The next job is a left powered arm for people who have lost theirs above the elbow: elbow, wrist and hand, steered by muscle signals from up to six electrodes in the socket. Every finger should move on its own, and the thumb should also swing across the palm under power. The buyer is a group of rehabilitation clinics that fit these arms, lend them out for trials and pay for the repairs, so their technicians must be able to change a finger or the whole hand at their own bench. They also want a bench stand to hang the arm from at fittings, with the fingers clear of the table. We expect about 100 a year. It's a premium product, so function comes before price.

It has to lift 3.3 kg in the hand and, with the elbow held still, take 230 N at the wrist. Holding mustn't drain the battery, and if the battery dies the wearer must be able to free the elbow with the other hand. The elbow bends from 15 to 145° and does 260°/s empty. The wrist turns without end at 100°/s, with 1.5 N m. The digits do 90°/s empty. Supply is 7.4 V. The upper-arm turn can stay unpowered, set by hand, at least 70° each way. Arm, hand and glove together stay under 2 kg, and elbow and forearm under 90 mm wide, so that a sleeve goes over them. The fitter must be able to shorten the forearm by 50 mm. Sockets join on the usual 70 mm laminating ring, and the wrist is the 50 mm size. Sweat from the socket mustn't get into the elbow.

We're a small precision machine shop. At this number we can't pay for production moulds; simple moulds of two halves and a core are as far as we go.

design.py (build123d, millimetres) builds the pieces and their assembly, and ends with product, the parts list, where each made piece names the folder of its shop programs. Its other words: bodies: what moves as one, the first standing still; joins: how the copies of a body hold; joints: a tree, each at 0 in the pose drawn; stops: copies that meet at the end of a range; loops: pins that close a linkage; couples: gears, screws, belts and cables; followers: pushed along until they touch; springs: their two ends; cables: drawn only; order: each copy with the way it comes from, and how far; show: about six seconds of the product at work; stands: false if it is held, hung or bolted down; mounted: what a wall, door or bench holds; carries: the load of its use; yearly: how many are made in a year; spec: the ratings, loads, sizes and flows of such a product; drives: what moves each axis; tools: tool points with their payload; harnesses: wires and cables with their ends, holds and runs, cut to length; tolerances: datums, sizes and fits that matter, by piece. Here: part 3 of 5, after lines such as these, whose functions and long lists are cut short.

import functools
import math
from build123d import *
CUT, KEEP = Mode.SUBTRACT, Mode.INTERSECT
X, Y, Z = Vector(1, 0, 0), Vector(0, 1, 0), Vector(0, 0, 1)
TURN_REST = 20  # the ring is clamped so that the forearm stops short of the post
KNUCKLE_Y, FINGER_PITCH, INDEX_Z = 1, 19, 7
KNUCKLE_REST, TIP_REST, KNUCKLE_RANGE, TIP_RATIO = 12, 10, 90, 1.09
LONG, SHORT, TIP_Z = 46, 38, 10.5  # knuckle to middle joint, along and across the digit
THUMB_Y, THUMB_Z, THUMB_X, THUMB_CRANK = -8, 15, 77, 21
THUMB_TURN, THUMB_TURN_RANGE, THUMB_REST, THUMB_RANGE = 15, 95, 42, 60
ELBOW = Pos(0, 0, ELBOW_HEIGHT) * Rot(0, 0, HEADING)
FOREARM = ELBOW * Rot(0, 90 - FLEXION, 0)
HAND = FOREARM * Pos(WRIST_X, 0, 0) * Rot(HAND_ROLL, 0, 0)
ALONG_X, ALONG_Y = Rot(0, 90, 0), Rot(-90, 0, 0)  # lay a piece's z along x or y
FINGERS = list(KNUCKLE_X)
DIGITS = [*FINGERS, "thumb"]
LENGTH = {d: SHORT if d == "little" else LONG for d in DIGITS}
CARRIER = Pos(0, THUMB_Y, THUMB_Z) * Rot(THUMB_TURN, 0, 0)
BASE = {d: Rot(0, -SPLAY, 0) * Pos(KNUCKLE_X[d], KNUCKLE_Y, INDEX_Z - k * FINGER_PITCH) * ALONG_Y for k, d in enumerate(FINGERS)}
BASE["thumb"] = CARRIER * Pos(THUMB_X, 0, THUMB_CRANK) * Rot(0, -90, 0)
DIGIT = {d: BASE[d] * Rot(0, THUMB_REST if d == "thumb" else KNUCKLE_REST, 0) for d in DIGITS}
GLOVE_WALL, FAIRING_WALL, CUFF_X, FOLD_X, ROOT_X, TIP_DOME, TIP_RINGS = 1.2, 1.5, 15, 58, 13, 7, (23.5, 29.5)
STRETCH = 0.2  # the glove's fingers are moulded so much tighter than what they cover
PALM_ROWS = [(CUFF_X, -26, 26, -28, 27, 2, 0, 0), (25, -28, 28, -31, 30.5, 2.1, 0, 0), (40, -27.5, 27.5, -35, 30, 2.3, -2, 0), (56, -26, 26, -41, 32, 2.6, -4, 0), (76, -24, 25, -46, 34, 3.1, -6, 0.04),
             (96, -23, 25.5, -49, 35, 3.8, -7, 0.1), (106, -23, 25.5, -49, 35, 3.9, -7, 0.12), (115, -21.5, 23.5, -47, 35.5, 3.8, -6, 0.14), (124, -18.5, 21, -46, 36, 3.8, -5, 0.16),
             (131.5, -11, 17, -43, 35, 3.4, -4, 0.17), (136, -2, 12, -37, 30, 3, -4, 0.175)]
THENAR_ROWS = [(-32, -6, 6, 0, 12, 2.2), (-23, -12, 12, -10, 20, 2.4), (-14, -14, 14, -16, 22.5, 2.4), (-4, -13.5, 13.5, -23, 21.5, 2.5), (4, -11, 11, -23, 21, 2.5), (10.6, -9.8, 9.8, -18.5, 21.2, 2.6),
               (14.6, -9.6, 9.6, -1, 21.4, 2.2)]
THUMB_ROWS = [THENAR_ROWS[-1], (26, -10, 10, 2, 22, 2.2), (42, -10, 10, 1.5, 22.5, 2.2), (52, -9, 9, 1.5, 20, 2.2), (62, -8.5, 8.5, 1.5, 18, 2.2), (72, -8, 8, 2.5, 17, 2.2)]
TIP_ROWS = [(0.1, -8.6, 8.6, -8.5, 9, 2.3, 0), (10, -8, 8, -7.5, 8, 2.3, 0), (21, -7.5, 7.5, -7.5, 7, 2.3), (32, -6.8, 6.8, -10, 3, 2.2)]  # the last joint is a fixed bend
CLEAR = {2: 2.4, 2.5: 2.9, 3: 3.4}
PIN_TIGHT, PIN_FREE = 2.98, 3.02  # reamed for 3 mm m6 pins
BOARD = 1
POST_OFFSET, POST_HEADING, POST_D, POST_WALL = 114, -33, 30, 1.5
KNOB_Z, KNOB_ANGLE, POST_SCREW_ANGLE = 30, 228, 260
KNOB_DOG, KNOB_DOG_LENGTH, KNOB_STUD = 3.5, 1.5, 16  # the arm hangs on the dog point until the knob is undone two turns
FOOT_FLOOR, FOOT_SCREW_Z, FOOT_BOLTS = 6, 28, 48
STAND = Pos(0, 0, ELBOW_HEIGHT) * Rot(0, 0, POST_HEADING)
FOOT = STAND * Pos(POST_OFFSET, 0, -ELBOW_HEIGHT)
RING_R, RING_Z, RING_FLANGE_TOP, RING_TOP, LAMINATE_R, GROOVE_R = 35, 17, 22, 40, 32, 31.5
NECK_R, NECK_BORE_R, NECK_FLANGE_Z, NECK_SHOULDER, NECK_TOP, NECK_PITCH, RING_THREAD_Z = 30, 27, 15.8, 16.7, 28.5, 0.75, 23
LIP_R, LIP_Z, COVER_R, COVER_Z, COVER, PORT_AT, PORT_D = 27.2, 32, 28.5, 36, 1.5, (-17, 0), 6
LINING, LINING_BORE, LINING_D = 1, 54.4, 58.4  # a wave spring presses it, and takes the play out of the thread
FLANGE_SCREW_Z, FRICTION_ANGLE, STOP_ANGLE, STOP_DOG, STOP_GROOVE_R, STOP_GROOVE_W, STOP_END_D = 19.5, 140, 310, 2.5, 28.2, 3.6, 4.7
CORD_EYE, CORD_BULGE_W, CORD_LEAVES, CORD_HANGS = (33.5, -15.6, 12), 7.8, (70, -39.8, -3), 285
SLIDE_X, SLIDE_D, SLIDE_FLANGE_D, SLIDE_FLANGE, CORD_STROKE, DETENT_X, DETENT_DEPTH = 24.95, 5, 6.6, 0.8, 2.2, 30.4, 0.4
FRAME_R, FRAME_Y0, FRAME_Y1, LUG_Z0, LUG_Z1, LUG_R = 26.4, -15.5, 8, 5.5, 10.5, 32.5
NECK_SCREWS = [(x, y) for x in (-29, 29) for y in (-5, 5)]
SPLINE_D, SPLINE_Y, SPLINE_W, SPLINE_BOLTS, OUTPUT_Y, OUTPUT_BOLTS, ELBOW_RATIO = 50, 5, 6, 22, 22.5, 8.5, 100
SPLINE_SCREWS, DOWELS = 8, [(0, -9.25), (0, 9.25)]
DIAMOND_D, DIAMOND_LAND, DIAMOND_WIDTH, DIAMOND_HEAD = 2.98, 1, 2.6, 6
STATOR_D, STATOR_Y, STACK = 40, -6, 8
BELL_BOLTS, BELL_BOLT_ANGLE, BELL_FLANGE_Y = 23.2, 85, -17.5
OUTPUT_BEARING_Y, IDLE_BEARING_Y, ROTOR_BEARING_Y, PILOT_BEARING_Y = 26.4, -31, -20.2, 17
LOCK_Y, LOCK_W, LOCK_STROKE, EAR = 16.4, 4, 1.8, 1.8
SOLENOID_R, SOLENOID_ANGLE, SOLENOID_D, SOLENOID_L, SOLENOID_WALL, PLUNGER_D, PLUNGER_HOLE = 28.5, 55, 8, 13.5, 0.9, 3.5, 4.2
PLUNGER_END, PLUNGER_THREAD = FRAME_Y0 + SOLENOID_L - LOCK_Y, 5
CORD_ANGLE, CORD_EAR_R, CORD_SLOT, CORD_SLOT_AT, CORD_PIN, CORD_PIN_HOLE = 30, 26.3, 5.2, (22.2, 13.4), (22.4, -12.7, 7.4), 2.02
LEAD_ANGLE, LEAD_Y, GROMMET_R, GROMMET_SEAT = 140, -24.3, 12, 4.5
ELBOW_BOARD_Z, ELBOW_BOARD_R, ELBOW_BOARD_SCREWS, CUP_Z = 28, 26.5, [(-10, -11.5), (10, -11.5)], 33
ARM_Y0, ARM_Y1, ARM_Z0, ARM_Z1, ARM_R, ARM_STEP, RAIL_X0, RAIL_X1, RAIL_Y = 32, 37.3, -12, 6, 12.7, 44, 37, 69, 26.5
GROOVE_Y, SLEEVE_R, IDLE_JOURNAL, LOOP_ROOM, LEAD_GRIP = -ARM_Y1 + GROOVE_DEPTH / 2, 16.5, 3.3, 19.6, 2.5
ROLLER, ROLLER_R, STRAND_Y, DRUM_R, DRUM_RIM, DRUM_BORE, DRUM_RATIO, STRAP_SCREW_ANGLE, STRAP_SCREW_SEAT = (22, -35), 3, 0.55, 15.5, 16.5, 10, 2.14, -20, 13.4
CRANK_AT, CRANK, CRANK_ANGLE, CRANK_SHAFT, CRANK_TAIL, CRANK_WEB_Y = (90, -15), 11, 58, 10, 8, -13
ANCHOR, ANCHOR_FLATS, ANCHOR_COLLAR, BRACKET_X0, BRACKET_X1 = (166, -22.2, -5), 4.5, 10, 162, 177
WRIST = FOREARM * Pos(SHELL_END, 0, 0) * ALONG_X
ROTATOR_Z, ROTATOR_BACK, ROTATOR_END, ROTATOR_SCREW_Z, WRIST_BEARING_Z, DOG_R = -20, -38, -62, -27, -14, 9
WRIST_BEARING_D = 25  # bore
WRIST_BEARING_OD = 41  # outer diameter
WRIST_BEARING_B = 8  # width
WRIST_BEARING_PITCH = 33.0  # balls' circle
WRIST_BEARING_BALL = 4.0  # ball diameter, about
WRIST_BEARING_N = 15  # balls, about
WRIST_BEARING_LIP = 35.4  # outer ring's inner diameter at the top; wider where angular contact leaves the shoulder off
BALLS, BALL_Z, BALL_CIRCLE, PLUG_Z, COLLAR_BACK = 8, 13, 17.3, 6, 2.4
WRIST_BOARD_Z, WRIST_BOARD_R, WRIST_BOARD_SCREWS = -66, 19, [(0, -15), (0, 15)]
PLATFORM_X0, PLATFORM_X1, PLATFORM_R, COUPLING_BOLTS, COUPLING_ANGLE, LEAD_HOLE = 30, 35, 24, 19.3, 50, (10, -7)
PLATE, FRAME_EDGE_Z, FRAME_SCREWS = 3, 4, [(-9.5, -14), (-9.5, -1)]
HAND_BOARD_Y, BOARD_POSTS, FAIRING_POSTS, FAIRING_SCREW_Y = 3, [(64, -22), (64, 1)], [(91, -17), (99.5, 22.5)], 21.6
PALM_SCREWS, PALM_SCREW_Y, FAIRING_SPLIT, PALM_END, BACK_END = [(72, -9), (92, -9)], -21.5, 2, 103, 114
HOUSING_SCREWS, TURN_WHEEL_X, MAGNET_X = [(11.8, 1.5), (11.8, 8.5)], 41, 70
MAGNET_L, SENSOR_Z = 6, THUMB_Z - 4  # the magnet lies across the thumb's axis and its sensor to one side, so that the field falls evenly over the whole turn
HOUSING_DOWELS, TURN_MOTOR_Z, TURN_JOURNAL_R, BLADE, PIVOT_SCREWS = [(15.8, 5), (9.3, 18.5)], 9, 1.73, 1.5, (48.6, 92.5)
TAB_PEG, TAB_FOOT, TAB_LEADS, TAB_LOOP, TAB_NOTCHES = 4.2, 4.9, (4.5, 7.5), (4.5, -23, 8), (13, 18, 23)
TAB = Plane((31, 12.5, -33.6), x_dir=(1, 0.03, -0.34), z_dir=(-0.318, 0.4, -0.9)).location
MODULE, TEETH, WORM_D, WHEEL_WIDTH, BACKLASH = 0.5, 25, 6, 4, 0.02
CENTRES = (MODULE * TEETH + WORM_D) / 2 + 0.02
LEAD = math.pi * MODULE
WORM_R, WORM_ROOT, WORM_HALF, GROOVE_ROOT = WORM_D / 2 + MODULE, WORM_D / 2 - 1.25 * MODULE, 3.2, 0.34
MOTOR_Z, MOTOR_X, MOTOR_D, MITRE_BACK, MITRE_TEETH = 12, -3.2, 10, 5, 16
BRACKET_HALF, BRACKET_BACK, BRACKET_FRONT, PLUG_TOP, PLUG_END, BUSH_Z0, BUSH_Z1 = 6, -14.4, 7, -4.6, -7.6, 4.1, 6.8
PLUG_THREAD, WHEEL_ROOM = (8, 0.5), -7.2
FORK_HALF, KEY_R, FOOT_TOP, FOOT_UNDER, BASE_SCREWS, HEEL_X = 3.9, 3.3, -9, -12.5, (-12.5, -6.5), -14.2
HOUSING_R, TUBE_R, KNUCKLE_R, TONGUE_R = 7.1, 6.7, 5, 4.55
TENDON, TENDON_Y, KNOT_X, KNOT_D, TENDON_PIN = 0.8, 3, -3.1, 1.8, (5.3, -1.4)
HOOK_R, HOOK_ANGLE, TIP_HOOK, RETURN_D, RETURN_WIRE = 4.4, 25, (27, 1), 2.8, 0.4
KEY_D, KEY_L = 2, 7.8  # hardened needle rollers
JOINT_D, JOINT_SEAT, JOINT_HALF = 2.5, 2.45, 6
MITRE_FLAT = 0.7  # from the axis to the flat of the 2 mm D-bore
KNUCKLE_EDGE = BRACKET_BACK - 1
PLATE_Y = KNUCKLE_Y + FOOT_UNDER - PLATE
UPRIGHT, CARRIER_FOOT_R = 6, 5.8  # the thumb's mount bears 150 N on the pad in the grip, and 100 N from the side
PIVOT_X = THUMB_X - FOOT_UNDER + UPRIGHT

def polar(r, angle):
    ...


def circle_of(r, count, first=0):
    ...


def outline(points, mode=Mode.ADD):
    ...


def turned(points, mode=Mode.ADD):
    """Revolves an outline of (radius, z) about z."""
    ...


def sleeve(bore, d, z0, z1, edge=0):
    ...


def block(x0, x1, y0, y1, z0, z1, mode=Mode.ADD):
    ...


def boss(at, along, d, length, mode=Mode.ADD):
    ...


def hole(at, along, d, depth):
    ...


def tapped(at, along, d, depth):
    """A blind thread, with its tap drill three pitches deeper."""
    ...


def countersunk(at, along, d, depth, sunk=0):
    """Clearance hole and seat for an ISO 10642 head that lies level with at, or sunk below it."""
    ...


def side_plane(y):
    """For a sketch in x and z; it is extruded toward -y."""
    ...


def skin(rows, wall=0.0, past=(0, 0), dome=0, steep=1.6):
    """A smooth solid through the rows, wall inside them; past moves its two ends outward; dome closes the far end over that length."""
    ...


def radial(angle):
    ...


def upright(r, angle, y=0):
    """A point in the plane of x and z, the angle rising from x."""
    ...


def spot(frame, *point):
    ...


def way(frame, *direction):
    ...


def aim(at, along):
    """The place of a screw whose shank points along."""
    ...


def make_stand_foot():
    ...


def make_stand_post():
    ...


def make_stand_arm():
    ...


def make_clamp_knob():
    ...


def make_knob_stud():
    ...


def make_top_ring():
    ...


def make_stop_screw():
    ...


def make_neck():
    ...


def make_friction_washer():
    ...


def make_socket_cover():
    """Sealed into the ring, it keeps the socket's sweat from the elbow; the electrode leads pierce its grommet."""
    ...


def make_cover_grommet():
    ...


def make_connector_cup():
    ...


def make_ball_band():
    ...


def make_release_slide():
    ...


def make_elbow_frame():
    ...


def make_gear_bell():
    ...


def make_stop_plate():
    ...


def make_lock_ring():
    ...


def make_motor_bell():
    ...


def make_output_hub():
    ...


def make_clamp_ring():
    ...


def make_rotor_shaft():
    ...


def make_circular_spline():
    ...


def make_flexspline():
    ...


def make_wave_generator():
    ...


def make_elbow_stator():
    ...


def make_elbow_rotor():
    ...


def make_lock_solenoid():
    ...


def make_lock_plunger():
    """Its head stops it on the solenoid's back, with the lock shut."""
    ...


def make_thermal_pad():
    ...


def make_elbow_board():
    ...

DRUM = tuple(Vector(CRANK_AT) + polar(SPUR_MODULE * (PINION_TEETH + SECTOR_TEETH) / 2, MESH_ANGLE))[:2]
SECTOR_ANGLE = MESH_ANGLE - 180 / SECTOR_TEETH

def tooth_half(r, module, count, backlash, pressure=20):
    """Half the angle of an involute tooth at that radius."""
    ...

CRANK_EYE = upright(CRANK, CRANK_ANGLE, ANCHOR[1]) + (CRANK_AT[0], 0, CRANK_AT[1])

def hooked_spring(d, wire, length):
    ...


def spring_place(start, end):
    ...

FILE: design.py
def make_contact_pin():
    with BuildPart() as pin:
        turned([(0, ROTATOR_END), (1.95, ROTATOR_END), (1.95, ROTATOR_Z - 6), (2.5, ROTATOR_Z - 6), (2.5, 16, 0.8), (0, 16)])
    return pin.part


def make_contact_bushing():
    with BuildPart() as bushing:
        turned([(2.55, PLUG_Z, 0.5), (6, PLUG_Z, 0.3), (6, 17), (7, 17), (7, 18.5), (0, 18.5), (0, 16.5), (2.55, 16.5)])
    return bushing.part


def make_controller_cap():
    with BuildPart() as cap:
        turned([(9, ROTATOR_END - 1.5), (14.4, ROTATOR_END - 1.5), (14.4, ROTATOR_END + 10), (9, ROTATOR_END + 10)])
        for x, y in WRIST_BOARD_SCREWS:
            boss((x, y, WRIST_BOARD_Z), Z, 5.2, 10)
            hole((x, y, WRIST_BOARD_Z), Z, 1.7, 10)
        turned([(0, ROTATOR_END), (13.1, ROTATOR_END), (13.1, ROTATOR_END + 9.6), (13.6, ROTATOR_END + 10.1), (0, ROTATOR_END + 10.1)], CUT)  # the motor's seat
    return cap.part


def make_wrist_board():
    with BuildPart() as board:
        boss((0, 0, 0), Z, 2 * WRIST_BOARD_R, BOARD)
        Hole(4.5)
        with Locations(*WRIST_BOARD_SCREWS):
            Hole(1.2)
    return board.part


# ---- Hand chassis

TURN_WORM = Pos(TURN_WHEEL_X, THUMB_Y + CENTRES, THUMB_Z) * Rot(180, 0, 90)  # x toward the wheel, z toward the gear motor


def make_platform():
    with BuildPart() as platform:
        boss((PLATFORM_X0, 0, 0), X, 2 * PLATFORM_R, PLATFORM_X1 - PLATFORM_X0)
        for d, places in ((3, circle_of(COUPLING_BOLTS, 3, COUPLING_ANGLE)), (2, HOUSING_SCREWS), (2.48, HOUSING_DOWELS), (5, [(THUMB_Y, THUMB_Z)]), (11, [LEAD_HOLE])):
            for y, z in places:
                hole((PLATFORM_X0, y, z), X, d, 6)
        for y, z in FRAME_SCREWS:
            countersunk((PLATFORM_X0, y, z), X, 3, 6)
    return platform.part


def make_palm_frame():
    arm_x, half = PIVOT_X + 0.7, FINGER_PITCH / 2
    edge = [("index", -17, -4), ("index", -2, -4), ("middle", -2, -half), ("middle", -2, 5), ("ring", -2, -5), ("ring", -2, 5), ("little", -2, -5), ("little", -2, 4), ("little", -17, 4)]
    with BuildPart() as frame:
        with BuildSketch(side_plane(PLATE_Y + PLATE)):
            outline([(PLATFORM_X1, -19), (PLATFORM_X1, FRAME_EDGE_Z), (arm_x, FRAME_EDGE_Z), (arm_x, 25.5), *[(p.X, p.Z) for p in (spot(BASE[d], x, y, 0) for d, x, y in edge)]])
        extrude(amount=PLATE)
        with BuildSketch(side_plane(THUMB_Y + 3.6)):  # foot, rib and the arm for the thumb's upper pivot
            outline([(PLATFORM_X1, -19), (PLATFORM_X1, FRAME_EDGE_Z), (arm_x, FRAME_EDGE_Z), (arm_x, THUMB_Z + 7.5), (arm_x + 4, THUMB_Z + 7.5), (arm_x + 4, FRAME_EDGE_Z - 3), (PLATFORM_X1 + 7, FRAME_EDGE_Z - 3), (PLATFORM_X1 + 7, -19)])
        extrude(amount=THUMB_Y + 3.6 - PLATE_Y)
        for x, z in BOARD_POSTS + FAIRING_POSTS:
            boss((x, HAND_BOARD_Y, z), -Y, 5, HAND_BOARD_Y - PLATE_Y)
            tapped((x, HAND_BOARD_Y, z), -Y, 2, 7.1)
        for y, z in FRAME_SCREWS:
            tapped((PLATFORM_X1, y, z), X, 3, 7)
        hole((arm_x, THUMB_Y, THUMB_Z), X, 5, 4)
        hole((arm_x + 4, THUMB_Y, THUMB_Z), X, 5, 1)
        for x, z in PALM_SCREWS:
            hole((x, PLATE_Y, z), Y, 2, PLATE)
        for d in FINGERS:
            for x in BASE_SCREWS:
                countersunk(spot(BASE[d], x, 0, FOOT_UNDER - PLATE), Y, 2, PLATE)
    return frame.part


def make_thumb_carrier():
    foot = TURN_WHEEL_X + WHEEL_WIDTH / 2
    high, low = (spot(CARRIER.inverse() * DIGIT["thumb"], x, 0, PLUG_END) for x in (BRACKET_BACK + 2.5, BRACKET_BACK))
    toe = low.X - (low.Z - 3.2) * (high.X - low.X) / (high.Z - low.Z)
    stop = [(high.X + 6, 3.2), (high.X + 3, high.Z), (high.X, high.Z), (toe, 3.2)]  # the open thumb's bracket rests on it
    with BuildPart() as carrier:
        with BuildSketch(side_plane(3.5)) as side:
            outline([(foot, -CARRIER_FOOT_R), (foot + 4.5, -CARRIER_FOOT_R), (foot + 10, -3.5), (PIVOT_X, -3.5), (PIVOT_X, THUMB_CRANK - 4), (PIVOT_X - UPRIGHT, THUMB_CRANK - 2.2), (PIVOT_X - UPRIGHT, 3.2), *stop,
                     (foot + 8.5, 3.2), (foot + 4.5, CARRIER_FOOT_R), (foot, CARRIER_FOOT_R)])
            fillet([side.vertices().sort_by_distance(corner)[0] for corner in ((PIVOT_X - UPRIGHT, 3.2), stop[0], stop[-1])], 1.6)
        extrude(amount=7)
        with BuildSketch(Plane.YZ.offset(foot)):  # clears the worm
            Rectangle(14, 14)
            Circle(CARRIER_FOOT_R, mode=CUT)
        extrude(amount=4.5, mode=CUT)
        hole((foot, 0, 0), X, PIN_FREE, 8)
        for z in (KEY_R, -KEY_R):
            hole((foot, 0, z), X, KEY_D, 4.5)
        hole((PIVOT_X, 0, 0), -X, PIN_FREE, 6)
        for x in PIVOT_SCREWS:
            hole((x, 0, 0), Y, 2, 4)
        hole((MAGNET_X, 3.5, 0), -Y, 3.1, MAGNET_L)
        hole((MAGNET_X - 10, 3.5, 0), -Y, 2, 7)
        for x in BASE_SCREWS:
            countersunk((PIVOT_X, 0, THUMB_CRANK + x), -X, 2, UPRIGHT)
    return carrier.part


def make_worm_housing():
    y, top = THUMB_Y + CENTRES, THUMB_Z - PLUG_END
    with BuildPart() as housing:
        block(PLATFORM_X1, TURN_WHEEL_X + 6, y - 5.6, y + 6, -1, top)
        with BuildSketch(Plane.YZ.offset(PLATFORM_X1)):
            outline([(y, -1), (18.2, -1, 2), (18.2, 8), (11.2, 21), (y, 21)])
        extrude(amount=4)
        hole((TURN_WHEEL_X, y, THUMB_Z - BUSH_Z0), Z, 7.5, 15)
        hole((TURN_WHEEL_X, y, top), -Z, 8, 3.6)
        hole((TURN_WHEEL_X, y, top), -Z, 5, 30)
        hole((TURN_WHEEL_X, y, THUMB_Z - TURN_MOTOR_Z), -Z, MOTOR_D + 0.03, 12)
        hole((PLATFORM_X1, THUMB_Y, THUMB_Z), X, 14.2, 15)
        for d, places in ((CLEAR[2], HOUSING_SCREWS), (2.52, HOUSING_DOWELS)):  # the dowels set the worm's mesh
            for y, z in places:
                hole((PLATFORM_X1, y, z), X, d, 4)
    return housing.part


def make_rotation_motor():
    face, back = TURN_MOTOR_Z, TURN_MOTOR_Z + 15
    with BuildPart() as motor:
        turned([(1.55, face), (MOTOR_D / 2, face, 0.3), (MOTOR_D / 2, back), (0, back), (0, face + 4), (1.55, face + 4)])
        with BuildSketch(Plane.XY.offset(back)):  # transfer gearbox
            SlotCenterPoint((-1.5, -5.7), (0, 0), 10.6)
        extrude(amount=5)
        boss((-3, -11.4, back), -Z, MOTOR_D, 24)
    return motor.part


def make_rotation_motor_shaft():
    """Its blade drives the worm's slot, and takes no thrust."""
    with BuildPart() as shaft:
        boss((0, 0, TURN_MOTOR_Z - 2.3), Z, 3, 6.2)
        for side in (1, -1):
            block(-2, 2, side * BLADE / 2, side * 2, 0, TURN_MOTOR_Z, CUT)
    return shaft.part


def make_hand_board():
    with BuildPart() as board:
        with BuildSketch():
            outline(HAND_BOARD_OUTLINE)
        extrude(amount=BOARD)
        with Locations(*[(x, -z) for x, z in BOARD_POSTS + FAIRING_POSTS]):
            Hole(1.1)
    return board.part


HAND_BOARD_OUTLINE = [(59, 30), (59, -24.5), (103, -26.5), (103, -2), (100, 1), (100, 9), (95, 14), (95, 30), (90, 35), (72, 35)]

@functools.cache
def palm_body(wall=0.0):
    return skin(PALM_ROWS, wall, (wall, -wall))


def fairing(y0, y1, end):
    add(palm_body(GLOVE_WALL))
    add(palm_body(GLOVE_WALL + FAIRING_WALL), mode=CUT)
    with BuildSketch(side_plane(y1)) as span:
        outline([(CUFF_X + 0.5, -60), (end - 7, -60), (end + 7, 60), (CUFF_X + 0.5, 60)])
    extrude(span.sketch, y1 - y0, mode=KEEP)
    for d in FINGERS:  # notches for the knuckles
        with Locations(DIGIT[d]):
            block(KNUCKLE_EDGE, 25, -30 if d == "index" else -10.5, 30 if d == "little" else 10.5, -14, 30, CUT)


def make_back_fairing():
    with BuildPart() as cover:
        fairing(FAIRING_SPLIT + 0.1, 40, BACK_END)
        for x, z in FAIRING_POSTS:
            with BuildPart(mode=Mode.PRIVATE) as post:
                boss((x, HAND_BOARD_Y + BOARD, z), Y, 5, 30)
                boss((x, FAIRING_SCREW_Y - 4, z), Y, 7, 10)
                add(palm_body(GLOVE_WALL + 0.7), mode=KEEP)
            add(post.part)
            countersunk((x, FAIRING_SCREW_Y, z), -Y, 2, 20)
            hole((x, FAIRING_SCREW_Y + 1, z), Y, 4.48, 4)
        boss(spot(TAB, 0, 0, -5.1), way(TAB, -Z), 5, 5.2)
        hole(TAB.position, way(TAB, -Z), 1.7, 11)
        hole(TAB.position, way(TAB, -Z), 4.4, TAB_FOOT)
    return cover.part


def make_palm_fairing():
    with BuildPart() as cover:
        fairing(-40, FAIRING_SPLIT - 0.1, PALM_END)
        block(49, PIVOT_X + 2, -40, 10, FRAME_EDGE_Z - 1, 50, CUT)
        for x, z in PALM_SCREWS:
            boss((x, PLATE_Y, z), -Y, 6.6, PLATE_Y - PALM_SCREW_Y + 0.3)
            countersunk((x, PALM_SCREW_Y, z), Y, 2, 10)
    return cover.part


def make_thumb_fairing():
    with BuildPart() as cover:
        with BuildSketch(side_plane(-7.6)) as cheek:
            outline([(50, -3), (PIVOT_X - 1, -3), (PIVOT_X - 1, 8), (THUMB_X + 3, 14), (THUMB_X - 10, 14), (50, 7)])
            fillet(cheek.vertices(), 3)
        extrude(amount=1.3)
        with BuildSketch(side_plane(-3.5)):
            outline([(52, -3), (62, -3), (62, 3.3), (54, 3.3), (54, 8), (52, 8)])
        extrude(amount=4.2)
        block(52, 54, -3.5, 3, 3.3, 8)
        countersunk((MAGNET_X - 10, -8.9, 0), Y, 2, 6)
    return cover.part


def make_lead_tab():
    with BuildPart() as tab:
        with BuildSketch(Plane.XY.offset(-1.4)):
            with Locations((13.5, 0)):
                RectangleRounded(35, 11, 3)
        extrude(amount=4.4)
        chamfer(tab.edges().group_by(Axis.Z)[-1], 0.6)
        with Locations(*[(x, side * 6.1) for x in TAB_NOTCHES for side in (1, -1)]):
            Hole(1.5)
        boss((0, 0, 0), -Z, TAB_PEG, TAB_FOOT)
        Hole(1.2)
        for x in TAB_LEADS:
            hole((x, -6, 1.5), Y, 1.6, 12)
    return tab.part


# ---- Digit drive


def make_knuckle_base():
    lean = math.radians(KNUCKLE_REST)
    heel = [(x, PLUG_END / math.cos(lean) - x * math.tan(lean)) for x in (-16, HEEL_X)]  # the open finger's bracket rests on it
    with BuildPart() as base:
        with BuildSketch(side_plane(FORK_HALF)):
            Circle(KNUCKLE_R)
            outline([polar(KNUCKLE_R, -32), (-2.2, FOOT_UNDER), (-16, FOOT_UNDER), *heel, (HEEL_X, FOOT_TOP), (-KNUCKLE_R, FOOT_TOP), (-KNUCKLE_R, 0)])
        extrude(amount=2 * FORK_HALF)
        fillet([base.edges().filter_by(Axis.Y).sort_by_distance((x, 0, FOOT_TOP))[0] for x in (-KNUCKLE_R, HEEL_X)], 1.6)
        block(-10, 10, -WHEEL_WIDTH / 2 - 0.05, WHEEL_WIDTH / 2 + 0.05, FOOT_TOP, 10, CUT)
        for (x, z), d in (((0, 0), PIN_TIGHT), ((0, -KEY_R), KEY_D), ((KNOT_X, 0), KNOT_D)):  # spindle, key pin, the tendon's knots
            hole((x, -5, z), Y, d, 10)
        for y in (TENDON_Y, -TENDON_Y):
            hole((KNOT_X, y, 0), -X, TENDON + 0.1, 3)
        for x in BASE_SCREWS:
            hole((x, 0, FOOT_UNDER), Z, 2, FOOT_TOP - FOOT_UNDER + 1)
    return base.part


def make_gear_bracket():
    top = MOTOR_Z + BRACKET_HALF
    with BuildPart() as bracket:
        with BuildSketch(side_plane(BRACKET_HALF)):
            Circle(4.5)
            outline([(BRACKET_BACK, PLUG_END), (-4.4, PLUG_END), polar(4.5, -60), polar(4.5, -21), (BRACKET_FRONT, 6), (BRACKET_FRONT, top + 1), (BRACKET_BACK, top + 1, 4)])
        extrude(amount=2 * BRACKET_HALF)
        with BuildSketch(Plane.YZ):
            with Locations((0, MOTOR_Z - 15)):
                SlotCenterToCenter(30, 2 * BRACKET_HALF, 90)
        extrude(amount=20, both=True, mode=KEEP)
        for x, z0, z1 in ((WHEEL_ROOM, -4.5, BUSH_Z0), (-5.7, -5.4, 9.6), (-4.4, -12, 9.6)):  # room for the wheel and the base's fork
            with BuildSketch(Plane.YZ.offset(x)):
                with Locations((0, (z0 + z1) / 2)):
                    RectangleRounded(2 * FORK_HALF + 0.2, z1 - z0, 1.6)
            extrude(amount=20, mode=CUT)
        hole((MOTOR_X, 0, MOTOR_Z), X, MOTOR_D + 0.03, 12)
        hole((-CENTRES, 0, MOTOR_Z), X, 7.3, 10)
        hole((-CENTRES, 0, BUSH_Z1), Z, 7.5, 15)
        hole((-CENTRES, 0, BUSH_Z0), -Z, 7.5, 15)
        hole((-CENTRES, 0, PLUG_END), Z, 8, 3.6)
        hole((-CENTRES, 0, BUSH_Z0), Z, 4, 4)
        hole((0, -10, 0), Y, 3.03, 20)
    return bracket.part


JOURNAL_R, MITRE_SEAT_R, WORM_NECK_R, WORM_SHOULDER, WORM_TOP = 1.23, 0.985, 2.25, PLUG_TOP + 0.05, BUSH_Z0 - 0.65
WORM_CHAMFER = WORM_R - WORM_NECK_R
WORM_TAIL = [(0, PLUG_END + 0.4), (JOURNAL_R, PLUG_END + 0.4), (JOURNAL_R, WORM_SHOULDER), (WORM_NECK_R, WORM_SHOULDER), (WORM_NECK_R, -WORM_HALF), (WORM_R, WORM_CHAMFER - WORM_HALF), (WORM_R, WORM_HALF - WORM_CHAMFER), (WORM_NECK_R, WORM_HALF)]
WORM_PROFILE = [*WORM_TAIL, (WORM_NECK_R, WORM_TOP), (JOURNAL_R, WORM_TOP), (JOURNAL_R, MOTOR_Z - MITRE_BACK), (MITRE_SEAT_R, MOTOR_Z - MITRE_BACK), (MITRE_SEAT_R, 9.5, 0.2), (0, 9.5)]
ROTATION_WORM_PROFILE = [*WORM_TAIL, (WORM_NECK_R, WORM_TOP), (TURN_JOURNAL_R, WORM_TOP), (TURN_JOURNAL_R, TURN_MOTOR_Z - 0.3, 0.2), (0, TURN_MOTOR_Z - 0.3)]
ROTATION_BUSH_PROFILE = [(1.75, -0.6), (3.2, -0.6), (3.2, 0), (2.515, 0), (2.515, BUSH_Z1 - BUSH_Z0, 0.3), (1.75, BUSH_Z1 - BUSH_Z0)]
BLADE_SLOT_Z = TURN_MOTOR_Z - 2.6
WORM_BUSH_PROFILE = [(1.25, -0.6), (2.5, -0.6), (2.5, 0), (2.015, 0), (2.015, BUSH_Z1 - BUSH_Z0, 0.3), (1.25, BUSH_Z1 - BUSH_Z0)]
PLUG_PROFILE = [(1.25, 0), (4, 0), (4, PLUG_TOP - PLUG_END, 0.4), (1.25, PLUG_TOP - PLUG_END)]
PIVOT_BUSH_PROFILE = [(1.515, -0.6), (3.4, -0.6), (3.4, 0), (2.515, 0), (2.515, 4, 0.3), (1.515, 4)]
FOOT_BUSH_PROFILE = [(1.515, -3.9), (3.4, -3.9), *PIVOT_BUSH_PROFILE[2:]]


def worm_thread():
    flank = (WORM_R + 0.2 - WORM_ROOT) * math.tan(math.radians(20))
    with BuildPart(mode=Mode.PRIVATE) as turn:
        with BuildLine():
            path = Helix(LEAD, LEAD, WORM_D / 2)
        with BuildSketch(Plane.XZ):
            outline([(WORM_ROOT, -GROOVE_ROOT / 2), (WORM_R + 0.2, -GROOVE_ROOT / 2 - flank), (WORM_R + 0.2, GROOVE_ROOT / 2 + flank), (WORM_ROOT, GROOVE_ROOT / 2)])
        sweep(path=path, is_frenet=True)
    for k in range(-3, 3):
        add(Pos(0, 0, k * LEAD) * turn.part, mode=CUT)


def make_digit_worm():
    with BuildPart() as worm:
        turned(WORM_PROFILE)
        worm_thread()
        block(MITRE_FLAT - 0.02, 2, -2, 2, MOTOR_Z - MITRE_BACK, 10, CUT)
    return worm.part


def make_rotation_worm():
    with BuildPart() as worm:
        turned(ROTATION_WORM_PROFILE)
        worm_thread()
        block(-2, 2, -BLADE / 2 - 0.05, BLADE / 2 + 0.05, BLADE_SLOT_Z, 10, CUT)
    return worm.part


WHEEL_PITCH_R, WHEEL_TIP_R, WHEEL_BORE, WHEEL_KEY, THROAT_R, WHEEL_WRAP = MODULE * TEETH / 2, 6.88, 3.03, 2.07, WORM_D / 2 - MODULE, 0.8
WHEEL_PROFILE = [(WHEEL_BORE / 2, -WHEEL_WIDTH / 2), (WHEEL_TIP_R, -WHEEL_WIDTH / 2), (WHEEL_TIP_R, WHEEL_WIDTH / 2), (WHEEL_BORE / 2, WHEEL_WIDTH / 2)]


def wheel_flank(r, z, side):
    """The angle of a flank from the middle of its tooth. It wraps the worm as far as WHEEL_WRAP from the middle plane, and is relieved beyond."""
    reach = math.hypot(WORM_D / 2, min(abs(z), WHEEL_WRAP))
    slope = math.tan(math.radians(20))
    pressure = math.atan((slope * reach * WORM_D - side * MODULE * math.copysign(min(abs(z), WHEEL_WRAP), z)) / (2 * reach**2))
    twist = math.degrees(math.atan2(z, WORM_D / 2) / TEETH)
    return twist + side * tooth_half(r, MODULE, TEETH, BACKLASH - (2 * reach - WORM_D) * slope, math.degrees(pressure))


def make_worm_wheel():
    """Throated, so that the worm bears on a line: 1 GPa at the rated torque, 1.4 at the peak."""
    root, foot, tip = CENTRES - WORM_R - MODULE / 4, WHEEL_PITCH_R - MODULE / 2, WHEEL_TIP_R + 0.05
    with BuildPart() as wheel:
        for z in (WHEEL_WIDTH * k / 6 for k in range(-3, 4)):
            with BuildSketch(Plane.XY.offset(z)):
                at = lambda r, k, side: polar(r, k * 360 / TEETH + wheel_flank(r, z, side))
                with BuildLine():
                    for k in range(TEETH):
                        for side in (-1, 1):
                            Line(at(root, k, side), at(foot, k, side))
                            ThreePointArc(*[at(r, k, side) for r in (foot, (foot + tip) / 2, tip)])
                        Line(at(tip, k, -1), at(tip, k, 1))
                        Line(at(root, k, 1), at(root, k + 1, -1))
                make_face()
        loft()
        with BuildSketch(Plane.XZ):
            outline(WHEEL_PROFILE)
            with Locations((CENTRES, 0)):
                Circle(THROAT_R, mode=CUT)
        revolve(axis=Axis.Z, mode=KEEP)
        with Locations((0, KEY_R), (0, -KEY_R)):
            Hole(WHEEL_KEY / 2)
    return wheel.part


def make_worm_bush():
    with BuildPart() as bush:
        turned(WORM_BUSH_PROFILE)
    return bush.part


def make_rotation_bush():
    with BuildPart() as bush:
        turned(ROTATION_BUSH_PROFILE)
    return bush.part


def make_thrust_plug():
    with BuildPart() as plug:
        turned(PLUG_PROFILE)
        with PolarLocations(2.7, 2, 90):  # for a pin driver
            Hole(0.45)
    return plug.part


def make_pivot_bush():
    with BuildPart() as bush:
        turned(PIVOT_BUSH_PROFILE)
    return bush.part


def make_foot_bush():
    with BuildPart() as bush:
        turned(FOOT_BUSH_PROFILE)
    return bush.part


def make_mitre_gear():
    tooth = [(2.56, -6.2), (2.9, -6), (3.2, -5), (3.5, -3.6), (3.9, -1.4)]
    tooth += [(r, -a) for r, a in tooth[::-1]]
    with BuildPart() as gear:
        for share in (1.25, 0.55):
            with BuildSketch(Plane.XY.offset(MITRE_BACK - 3.2 * share)):
                outline([polar(r * share, a + k * 360 / MITRE_TEETH) for k in range(MITRE_TEETH) for r, a in tooth])
        loft(ruled=True)
        turned([(0, 1.1), (2.5, 1.1), (3.48, 2.08), (2.4, 2.98), (1.9, 2.5), (0, 2.5)], KEEP)
        boss((0, 0, 0), Z, 4.4, 1.2)
        with BuildSketch():
            Circle(1)
            with Locations((MITRE_FLAT + 1, 0)):
                Rectangle(2, 2, mode=CUT)
        extrude(amount=4, mode=CUT)
    return gear.part


LEAD_RIB = (4.7, MOTOR_Z - 3.3)  # the motor's leads, folded back along its can


def make_digit_motor(length):
    with BuildPart() as motor:
        boss((MOTOR_X, 0, MOTOR_Z), X, MOTOR_D, length - 6)
        hole((MOTOR_X, 0, MOTOR_Z), X, 2.1, 4)
        boss((ROOT_X + 1, *LEAD_RIB), X, 1.7, length - ROOT_X - 11)
    return motor.part


def make_motor_shaft():
    """Along z from the back of its mitre gear."""
    face = MITRE_BACK - CENTRES - MOTOR_X
    with BuildPart() as shaft:
        boss((0, 0, face - 3.9), Z, 1.98, 7.4)
        block(MITRE_FLAT - 0.02, 2, -2, 2, 0, 4, CUT)
    return shaft.part


def digit_housing(length):
    with BuildSketch(Plane.YZ.offset(BRACKET_BACK)) as hood:
        with Locations((0, MOTOR_Z - 10)):
            SlotCenterToCenter(20, 2 * HOUSING_R, 90)
    extrude(hood.sketch, BRACKET_FRONT - BRACKET_BACK)
    with BuildSketch(side_plane(10)) as flank:
        Circle(4)
        outline([(BRACKET_BACK, 2), polar(4, 250), polar(4, -15), (BRACKET_FRONT, 9), (BRACKET_FRONT, 20), (BRACKET_BACK, 20, 3.6)])
    extrude(flank.sketch, 20, mode=KEEP)
    block(BRACKET_BACK, BRACKET_FRONT, 0, 10, -10, 9, CUT)  # the leads pass on this side
    boss((BRACKET_FRONT, 0, MOTOR_Z), X, 2 * HOUSING_R, 4)
    boss((BRACKET_FRONT, 0, MOTOR_Z), X, 2 * TUBE_R, length - 7 - BRACKET_FRONT)
    with BuildPart(mode=Mode.PRIVATE) as fork:
        with BuildSketch(side_plane(JOINT_HALF)):
            with Locations((length, TIP_Z)):
                SlotCenterPoint((-3, 0.5), (0, 0), 12)
        extrude(amount=2 * JOINT_HALF)
        chamfer(fork.faces().filter_by(Axis.Y).edges(), 0.8)
    add(fork.part)
    block(length - 7, length + 8, -3.8, 3.8, 0, 20, CUT)
    with BuildSketch(Plane.YZ.offset(BRACKET_FRONT)) as socket:
        with Locations((0, MOTOR_Z - 15)):
            SlotCenterToCenter(30, 2 * BRACKET_HALF + 0.2, 90)
    extrude(socket.sketch, -30, mode=CUT)
    hole((0, 0, MOTOR_Z), X, MOTOR_D + 0.2, length - 8.7)
    hole((BRACKET_FRONT - 0.1, *LEAD_RIB), X, 3, length - 9.5 - BRACKET_FRONT)
    hole((BRACKET_BACK, *LEAD_RIB), X, 2, 25)
    hook = polar(HOOK_R, HOOK_ANGLE)
    for x, z, d in ((0, 0, 3.2), (length, TIP_Z, JOINT_SEAT), (length + hook[0], TIP_Z + hook[1], 1.05)):
        hole((x, -10, z), Y, d, 20)


def make_digit_housing():
    with BuildPart() as housing:
        digit_housing(LONG)
    return housing.part


def make_short_digit_housing():
    with BuildPart() as housing:
        digit_housing(SHORT)
    return housing.part


def make_finger_tip():
    with BuildPart() as tip:
        add(skin(TIP_ROWS, GLOVE_WALL - STRETCH, (1, 0), TIP_DOME))
        with BuildPart(mode=Mode.PRIVATE) as rings:  # two grooves behind the nail
            for x in TIP_RINGS:
                block(x, x + 1.2, -12, 12, -12, 12)
            add(skin(TIP_ROWS, GLOVE_WALL + 0.3, (1, 0), TIP_DOME), mode=CUT)
        add(rings.part, mode=CUT)
        with BuildSketch(side_plane(10)):
            outline([(-5, -10), (9.6, -10), (6.4, 0), (6.4, 10), (-5, 10)])
        extrude(amount=20, mode=CUT)
        with BuildSketch(side_plane(3.55)):  # tongue
            Circle(TONGUE_R)
            outline([(0, 0), polar(12, 20), polar(12, 90), polar(12, 150)], CUT)
            Circle(3.6)
            outline([(0, -TONGUE_R), (9, -TONGUE_R), (9, 1.7), (0, 1.7)])
        extrude(amount=7.1)
        block(-6, 9, -1.7, 1.7, 0.6, 10, CUT)
        block(7.5, TIP_HOOK[0] + 2, -1.7, 1.7, -0.8, 10, CUT)
        block(-6, 7.5, -1.1, 1.1, -6, 1, CUT)
        for (x, z), d in (((0, 0), JOINT_D + 0.2), (TIP_HOOK, 1.05), (TENDON_PIN, 2.1)):  # pivot, spring pin, tendon pin
            hole((x, -10, z), Y, d, 20)
    return tip.part


SADDLE_LENGTH, SADDLE_HALF, SADDLE_Z = 14, 5.5, 17.7


def make_thumb_tip():
    hook = polar(HOOK_R, HOOK_ANGLE)
    with BuildPart() as tip:
        block(LONG + 6.1, 2 * LONG, -15, 15, -5, 30)
        block(LONG - 6.8, LONG + 7, -3.7, 3.7, TIP_Z - 4.5, 30)  # tongue
        block(LONG - SADDLE_LENGTH, LONG, -SADDLE_HALF, SADDLE_HALF, SADDLE_Z, 30)  # in the grip, this saddle bears on the back of the housing
        hole((0, 0, MOTOR_Z), X, 2 * TUBE_R + 0.1, LONG - 6.8)
        add(skin(THUMB_ROWS, GLOVE_WALL - STRETCH, (1, 0), TIP_DOME), mode=KEEP)
        for x, z, d in ((LONG, TIP_Z, JOINT_SEAT), (LONG + hook[0], TIP_Z + hook[1], 1.2)):
            hole((x, -10, z), Y, d, 20)
    return tip.part


RETURN_FROM, RETURN_TO = upright(HOOK_R, HOOK_ANGLE + TIP_REST), Vector(TIP_HOOK[0], 0, TIP_HOOK[1])
RETURN_HOOK = 0.5 + RETURN_WIRE / 2
RETURN_LENGTH = round((RETURN_TO - RETURN_FROM).length + 2 * RETURN_HOOK, 1)


def make_return_spring():
    with BuildPart() as spring:
        hooked_spring(RETURN_D, RETURN_WIRE, RETURN_LENGTH)
    return spring.part



KNUCKLE_SEAM, WEB_AT, WEB_SIZE, WEB_CORNER = KNUCKLE_EDGE - 2, (71, -12, -14), (58, 58), 9


def tip_joint(length):
    return Pos(length, 0, TIP_Z) * Rot(0, TIP_REST, 0)


def finger_rows(length):
    """From the knuckle to the tip, in the tip's frame."""
    rows = [(KNUCKLE_EDGE + 0.2, -8.8, 8.8, -4, 18.2, 2.8), (-10.5, -8.9, 8.9, -4, 20.8, 2.8), (0, -9, 9, -4, 21, 2.8), (ROOT_X, -9, 9, 1.5, 21, 2.4), (21, -9, 9, 2, 21, 2.3), (length - 9, -8.9, 8.9, 2, 20.5, 2.3)]
    cos, sin = polar(1, TIP_REST)
    return [((x - length) / cos, y0, y1, *[(x - length) * sin + (z - TIP_Z) * cos for z in (z0, z1)], n, (x - length) * sin + ((z0 + z1) / 2 - TIP_Z) * cos, -sin / cos) for x, y0, y1, z0, z1, n in rows] + TIP_ROWS


def cuff(wall, end):
    """The end of the glove, turned back on itself."""
    with BuildPart(mode=Mode.PRIVATE) as fold:
        add(skin(PALM_ROWS, wall, (0.2, 0)))
        block(0, end, -60, 60, -60, 60, KEEP)
    return fold.part


def sleeve_body(d, wall):
    if d == "thumb":
        return skin([(x - wall / 2, *row) for x, *row in THENAR_ROWS] + THUMB_ROWS[1:], wall, (-2 * wall, 0), TIP_DOME, 3.5)
    return tip_joint(LENGTH[d]) * skin(finger_rows(LENGTH[d]), wall, (wall, 0), TIP_DOME)


def glove_zone(d, more=0.0):
    """The share of the palm that is moulded with a digit, in the hand's frame."""
    with BuildPart(mode=Mode.PRIVATE) as zone:
        if d == "thumb":
            with BuildSketch(Plane(CARRIER * Pos(*WEB_AT)).offset(-more)):
                RectangleRounded(*(size + 2 * more for size in WEB_SIZE), WEB_CORNER + more)
            extrude(amount=50)
        else:
            with Locations(BASE[d]):
                block(KNUCKLE_SEAM - more, 40, -30 if d == "index" else -FINGER_PITCH / 2 - more, 30 if d == "little" else FINGER_PITCH / 2 + more, -35, 35)
    return zone.part


@functools.cache
def glove_form(d, inner):
    """The outside of a moulding of the glove, or the core inside it."""
    wall = GLOVE_WALL if inner else 0.0
    with BuildPart(mode=Mode.PRIVATE) as form:
        if d == "palm":
            add(palm_body(wall))
            if inner:  # a straight land at the opening
                with BuildSketch(Plane.YZ.offset(CUFF_X - 2)):
                    with Locations((0, -0.5)):
                        Ellipse(25.6, 27.3)
                extrude(amount=10)
            else:
                add(cuff(-GLOVE_WALL, FOLD_X))
        else:
            add(DIGIT[d].inverse() * glove_form("palm", inner))
            add(DIGIT[d].inverse() * glove_zone(d, 2 * wall), mode=KEEP)
            add(sleeve_body(d, wall))
        if inner and d in FINGERS:
            with BuildSketch(Plane.YZ.offset(LENGTH[d] - 13)):  # here it is stretched over the housing
                with Locations((0, MOTOR_Z)):
                    Circle(12)
                    Circle(TUBE_R - STRETCH, mode=CUT)
            extrude(amount=ROOT_X + 20 - LENGTH[d], mode=CUT)
    return form.part


def glove(d):
    add(glove_form(d, False))
    add(glove_form(d, True), mode=CUT)


def palm_openings():
    """Each is closed by a digit's moulding, or by the tab's peg."""
    for d in DIGITS:
        add(glove_zone(d), mode=CUT)
    hole(spot(TAB, 0, 0, 2), way(TAB, -Z), TAB_PEG - STRETCH, 8)


def make_glove_palm():
    with BuildPart() as palm:
        glove("palm")
        palm_openings()
    return palm.part


def make_glove_index_finger():
    with BuildPart() as digit:
        glove("index")
    return digit.part


def make_glove_middle_finger():
    with BuildPart() as digit:
        glove("middle")
    return digit.part


def make_glove_ring_finger():
    with BuildPart() as digit:
        glove("ring")
    return digit.part


def make_glove_little_finger():
    with BuildPart() as digit:
        glove("little")
    return digit.part


def make_glove_thumb():
    with BuildPart() as digit:
        glove("thumb")
    return digit.part


# ---- Standard parts


def make_screw(kind, d, length):
    """The face that bears on the work is z = 0 (countersunk and set screws: the top); the shank points down."""
    head = {"cap": [(0.75 * d + 0.4, 0), (0.75 * d + 0.4, d, 0.1 * d), (0, d)], "button": [(0.95 * d, 0), (0.95 * d, 0.1 * d), (0.75 * d, 0.35 * d), (0.4 * d, 0.55 * d), (0, 0.55 * d)],
            "pan": [(0.96 * d, 0), (0.96 * d, 0.4 * d), (0.6 * d, 0.8 * d), (0, 0.8 * d)], "flat": [(1.12 * d, 0), (0, 0)], "set": [(0, 0)],
            "small": [(0.75 * d, 0), (0.75 * d, d, 0.1 * d), (0, d)]}[kind]
    with BuildPart() as screw:
        turned([(0, -length), (d / 2, -length, 0.12 * d), (d / 2, -0.62 * d if kind == "flat" else 0), *head])
        with BuildSketch(Plane.XY.offset(head[-1][1])):
            if kind == "pan":
                Rectangle(d, 0.2 * d)
                Rectangle(0.2 * d, d)
            else:
                RegularPolygon({"cap": 0.4, "set": 0.25}.get(kind, 0.32) * d, 6, major_radius=False)
        extrude(amount=-0.4 * d, mode=CUT)
    return screw.part


def make_ring(bore, d, width):
    """A bearing ring, bush, washer or spacer."""
    with BuildPart() as ring:
        turned([(r / 2, z, min(0.06 * width, 0.3)) for r, z in ((bore, 0), (d, 0), (d, width), (bore, width))])
    return ring.part


def make_pin(d, length):
    with BuildPart() as pin:
        turned([(0, 0), (d / 2, 0, 0.06 * d), (d / 2, length, 0.06 * d), (0, length)])
    return pin.part


def make_diamond_pin(d, length):
    """The head stands on z = 0, with its two lands on x."""
    corner, half = (math.sqrt(DIAMOND_D**2 - DIAMOND_LAND**2) + DIAMOND_LAND) / 2, DIAMOND_WIDTH / 2
    with BuildPart() as pin:
        turned([(0, 0), (DIAMOND_D / 2, 0, 0.3), (DIAMOND_D / 2, DIAMOND_HEAD), (d / 2, DIAMOND_HEAD), (d / 2, length, 0.06 * d), (0, length)])
        with BuildSketch():
            Circle(d)
            outline([(corner, 0), (corner - half, half), (half - corner, half), (-corner, 0), (half - corner, -half), (corner - half, -half)], CUT)
        extrude(amount=DIAMOND_HEAD, mode=CUT)
    return pin.part


def make_ball():
    with BuildPart() as ball:
        Sphere(2)
    return ball.part


def wrist_bearing_helper(bore, outer, lip):  # a ring with the balls' groove; lip is the diameter next to the balls at the top
    with BuildPart() as ring:
        with BuildSketch(Plane.XZ):
            with Locations(((bore + outer) / 4, WRIST_BEARING_B / 2)):
                Rectangle((outer - bore) / 2, WRIST_BEARING_B)
            chamfer(vertices(), WRIST_BEARING_B * 0.04)
            with Locations((WRIST_BEARING_PITCH / 2, WRIST_BEARING_B / 2)):
                Circle(WRIST_BEARING_BALL * 0.52, mode=Mode.SUBTRACT)
                Rectangle(lip - WRIST_BEARING_PITCH, WRIST_BEARING_B / 2, align=(Align.CENTER, Align.MIN), mode=Mode.SUBTRACT)
        revolve(axis=Axis.Z)
    return ring.part


def make_wrist_bearing_outer_ring():
    return wrist_bearing_helper(WRIST_BEARING_PITCH + WRIST_BEARING_BALL * 0.6, WRIST_BEARING_OD, WRIST_BEARING_LIP)


def make_wrist_bearing_inner_ring():
    return wrist_bearing_helper(WRIST_BEARING_D, WRIST_BEARING_PITCH - WRIST_BEARING_BALL * 0.6, WRIST_BEARING_PITCH + WRIST_BEARING_BALL * 0.6)


def make_wrist_bearing_balls():
    with BuildPart() as balls:
        with BuildSketch(Plane.XZ):  # the cage, open towards the bottom
            with Locations((WRIST_BEARING_PITCH / 2, WRIST_BEARING_B / 2 + WRIST_BEARING_BALL * 0.2)):
                Rectangle(WRIST_BEARING_BALL * 0.35, WRIST_BEARING_BALL * 0.8)
        revolve(axis=Axis.Z)
        with Locations((0, 0, WRIST_BEARING_B / 2)):
            with PolarLocations(WRIST_BEARING_PITCH / 2, WRIST_BEARING_N):
                Sphere(WRIST_BEARING_BALL / 2)
    return balls.part


def make_circlip():
    with BuildPart() as clip:
        with BuildSketch():
            with Locations((-0.6, 0)):
                Circle(14.35)
            outline([(0, 0), polar(20, -21), polar(20, 21)])
            Circle(16.35, mode=KEEP)
            Circle(11.95, mode=CUT)
            Rectangle(20, 2, align=(Align.MIN, Align.CENTER), mode=CUT)
            with Locations(polar(14.15, 12.5), polar(14.15, -12.5)):
                Circle(1, mode=CUT)
        extrude(amount=1.2)
    return clip.part


def make_e_clip(bore, d, thickness):
    with BuildPart() as clip:
        sleeve(bore, d, 0, thickness)
        block(0, d, -0.4 * bore, 0.4 * bore, 0, thickness, CUT)
    return clip.part


# ---- Places

AGAINST_Y = Rot(90, 0, 0)
RING = ELBOW * Rot(0, 0, -TURN_REST)
OUTPUT_PINS = [ELBOW * Pos(x, ARM_Y1 - 20.3, z) * ALONG_Y for x, z in DOWELS]
LOCK = ELBOW * Pos(upright(SOLENOID_R, SOLENOID_ANGLE, FRAME_Y0 + SOLENOID_L)) * AGAINST_Y
CORD = ELBOW * Pos(SLIDE_X, *CORD_EYE[1:]) * ALONG_X
DETENT = ELBOW * Pos(DETENT_X, CORD_EYE[1], CORD_EYE[2] - SLIDE_D / 2 - 0.1)
KNOB = STAND * aim(radial(KNOB_ANGLE) * LAMINATE_R + Z * KNOB_Z, -radial(KNOB_ANGLE))
DRUM_AXLE = FOREARM * Pos(DRUM[0], 0, DRUM[1]) * Rot(0, -STRAP_SCREW_ANGLE, 0) * ALONG_Y
CRANKSHAFT = FOREARM * Pos(CRANK_AT[0], 0, CRANK_AT[1]) * Rot(0, -SECTOR_ANGLE, 0) * ALONG_Y
STRUT, STRUT_EYE = FOREARM * spring_place(Vector(ANCHOR), CRANK_EYE), FOREARM * spring_place(CRANK_EYE, Vector(ANCHOR))
ELBOW_BOARD = ELBOW * Pos(0, 0, ELBOW_BOARD_Z)
WRIST_BOARD = WRIST * Pos(0, 0, WRIST_BOARD_Z) * Rot(0, 180, 0)
HAND_BOARD = HAND * Pos(0, HAND_BOARD_Y, 0) * ALONG_Y
AT = {d: HAND * DIGIT[d] for d in DIGITS}
WORM = {d: AT[d] * Pos(-CENTRES, 0, 0) for d in DIGITS}
SPIN = {d: TEETH * (THUMB_REST if d == "thumb" else KNUCKLE_REST) for d in DIGITS}
MITRE = {d: WORM[d] * Pos(MITRE_BACK, 0, MOTOR_Z) * Rot(0, -90, 0) * Rot(0, 0, 180 / MITRE_TEETH - SPIN[d]) for d in DIGITS}
LONG_DIGITS = [d for d in DIGITS if d != "little"]
HOOK = polar(HOOK_R, HOOK_ANGLE)


def across(frame, x, y, z):
    """A piece laid along y from that point."""
    return frame * Pos(x, y, z) * ALONG_Y


if __name__ == "__main__":
    screw, ring, pin = (functools.cache(f) for f in (make_screw, make_ring, make_pin))
    base, bracket, worm, wheel, bush, plug, mitre = make_knuckle_base(), make_gear_bracket(), make_digit_worm(), make_worm_wheel(), make_worm_bush(), make_thrust_plug(), make_mitre_gear()
    motor, motor_shaft, housing, tip, spring, ball = make_digit_motor(LONG), make_motor_shaft(), make_digit_housing(), make_finger_tip(), make_return_spring(), make_ball()

    assembly = Compound(children=[
        FOOT * make_stand_foot(),  # Stand foot-1
        FOOT * make_stand_post(),  # Stand post-1
        STAND * make_stand_arm(),  # Stand arm-1
        FOOT * aim((POST_D / 2 + 8, 0, FOOT_SCREW_Z), -X) * screw("set", 6, 8),  # Post screw-1
        STAND * aim(radial(POST_SCREW_ANGLE) * (POST_D / 2 + 8) + (POST_OFFSET, 0, KNOB_Z), -radial(POST_SCREW_ANGLE)) * screw("set", 6, 8),  # Post screw-2
        KNOB * Pos(0, 0, KNOB_STUD) * make_clamp_knob(),  # Clamp knob-1
        KNOB * make_knob_stud(),  # Knob stud-1
        RING * make_top_ring(),  # Top ring-1
        RING * aim(radial(STOP_ANGLE) * (STOP_GROOVE_R + 2.4) + Z * FLANGE_SCREW_Z, -radial(STOP_ANGLE)) * make_stop_screw(),  # Stop screw-1
        RING * aim(radial(FRICTION_ANGLE) * RING_R + Z * FLANGE_SCREW_Z, -radial(FRICTION_ANGLE)) * screw("set", 3, 5),  # Friction screw-1
        RING * Pos(0, 0, LIP_Z - LINING) * make_friction_washer(),  # Friction washer-1
        RING * make_socket_cover(),  # Socket cover-1
        RING * Pos(*PORT_AT, RING_TOP - COVER) * make_cover_grommet(),  # Cover grommet-1
        ELBOW * make_neck(),  # Neck-1
        ELBOW * Pos(0, 0, NECK_TOP) * ring(LINING_BORE, LINING_D, LIP_Z - LINING - NECK_TOP),  # Wave spring-1
        ELBOW * make_elbow_frame(),  # Elbow frame-1
        *[ELBOW * aim((x, y, LUG_Z0), Z) * screw("cap", 2.5, 8) for x, y in NECK_SCREWS],  # Neck screw
        ELBOW * ALONG_Y * make_gear_bell(),  # Gear bell-1
        *[ELBOW * aim((x, FRAME_Y1, z), -Y) * screw("small", 3, 14) for x, z in circle_of(SPLINE_BOLTS, SPLINE_SCREWS)],  # Spline screw
        ELBOW * ALONG_Y * make_motor_bell(),  # Motor bell-1
        *[ELBOW * aim((x, BELL_FLANGE_Y, z), Y) * screw("button", 2.5, 6) for x, z in circle_of(BELL_BOLTS, 3, BELL_BOLT_ANGLE)],  # Bell screw
        ELBOW * Pos(0, SPLINE_Y, 0) * AGAINST_Y * make_circular_spline(),  # Circular spline-1
        ELBOW * Pos(0, SPLINE_Y, 0) * AGAINST_Y * make_flexspline(),  # Flexspline-1
        ELBOW * Pos(0, SPLINE_Y, 0) * AGAINST_Y * make_wave_generator(),  # Wave generator-1
        ELBOW * aim((6.6, SPLINE_Y - 8, 0), -X) * screw("set", 3, 4),  # Generator screw-1
        ELBOW * Pos(0, STATOR_Y, 0) * AGAINST_Y * make_elbow_stator(),  # Elbow stator-1
        ELBOW * Pos(0, STATOR_Y, 0) * AGAINST_Y * make_elbow_rotor(),  # Elbow rotor-1
        ELBOW * ALONG_Y * make_rotor_shaft(),  # Rotor shaft-1
        across(ELBOW, 0, ROTOR_BEARING_Y, 0) * ring(10, 11.7, 3),  # Rotor bearing inner-1
        across(ELBOW, 0, ROTOR_BEARING_Y, 0) * ring(11.8, 15, 3),  # Rotor bearing outer-1
        across(ELBOW, 0, PILOT_BEARING_Y, 0) * ring(5, 6.1, 2.5),  # Pilot bearing inner-1
        across(ELBOW, 0, PILOT_BEARING_Y, 0) * ring(6.2, 8, 2.5),  # Pilot bearing outer-1
        across(ELBOW, 0, OUTPUT_BEARING_Y, 0) * ring(25, 27.4, 4),  # Output bearing inner-1
        across(ELBOW, 0, OUTPUT_BEARING_Y, 0) * ring(27.5, 32, 4),  # Output bearing outer-1
        across(ELBOW, 0, IDLE_BEARING_Y, 0) * ring(17, 19.2, 4),  # Idle bearing inner-1
        across(ELBOW, 0, IDLE_BEARING_Y, 0) * ring(19.3, 23, 4),  # Idle bearing outer-1
        ELBOW * ALONG_Y * make_output_hub(),  # Output hub-1
        ELBOW * ALONG_Y * make_stop_plate(),  # Stop plate-1
        across(ELBOW, 0, OUTPUT_Y - 6.5, 0) * make_clamp_ring(),  # Clamp ring-1
        ELBOW * aim(upright(GROMMET_R - 1.5, LEAD_ANGLE, LEAD_Y), upright(-1, LEAD_ANGLE)) * ring(LEAD_GRIP, GROMMET_SEAT + 0.2, 3),  # Lead grommet-1
        LOCK * make_lock_solenoid(),  # Lock solenoid-1
        LOCK * make_lock_plunger(),  # Lock plunger-1
        ELBOW * ALONG_Y * make_lock_ring(),  # Lock ring-1
        LOCK * aim(Z * (PLUNGER_END - EAR), Z) * screw("pan", 2, 6),  # Lock screw-1
        ELBOW * Pos(CORD_PIN) * pin(2, 8),  # Cord pin-1
        ELBOW * make_thermal_pad(),  # Thermal pad-1
        ELBOW_BOARD * make_elbow_board(),  # Elbow board-1
        ELBOW * make_connector_cup(),  # Connector cup-1
        *[ELBOW * Pos(x, y, CUP_Z) * screw("flat", 2, 10) for x, y in ELBOW_BOARD_SCREWS],  # Cup screw
        ELBOW * make_ball_band(),  # Ball band-1
        CORD * make_release_slide(),  # Release slide-1
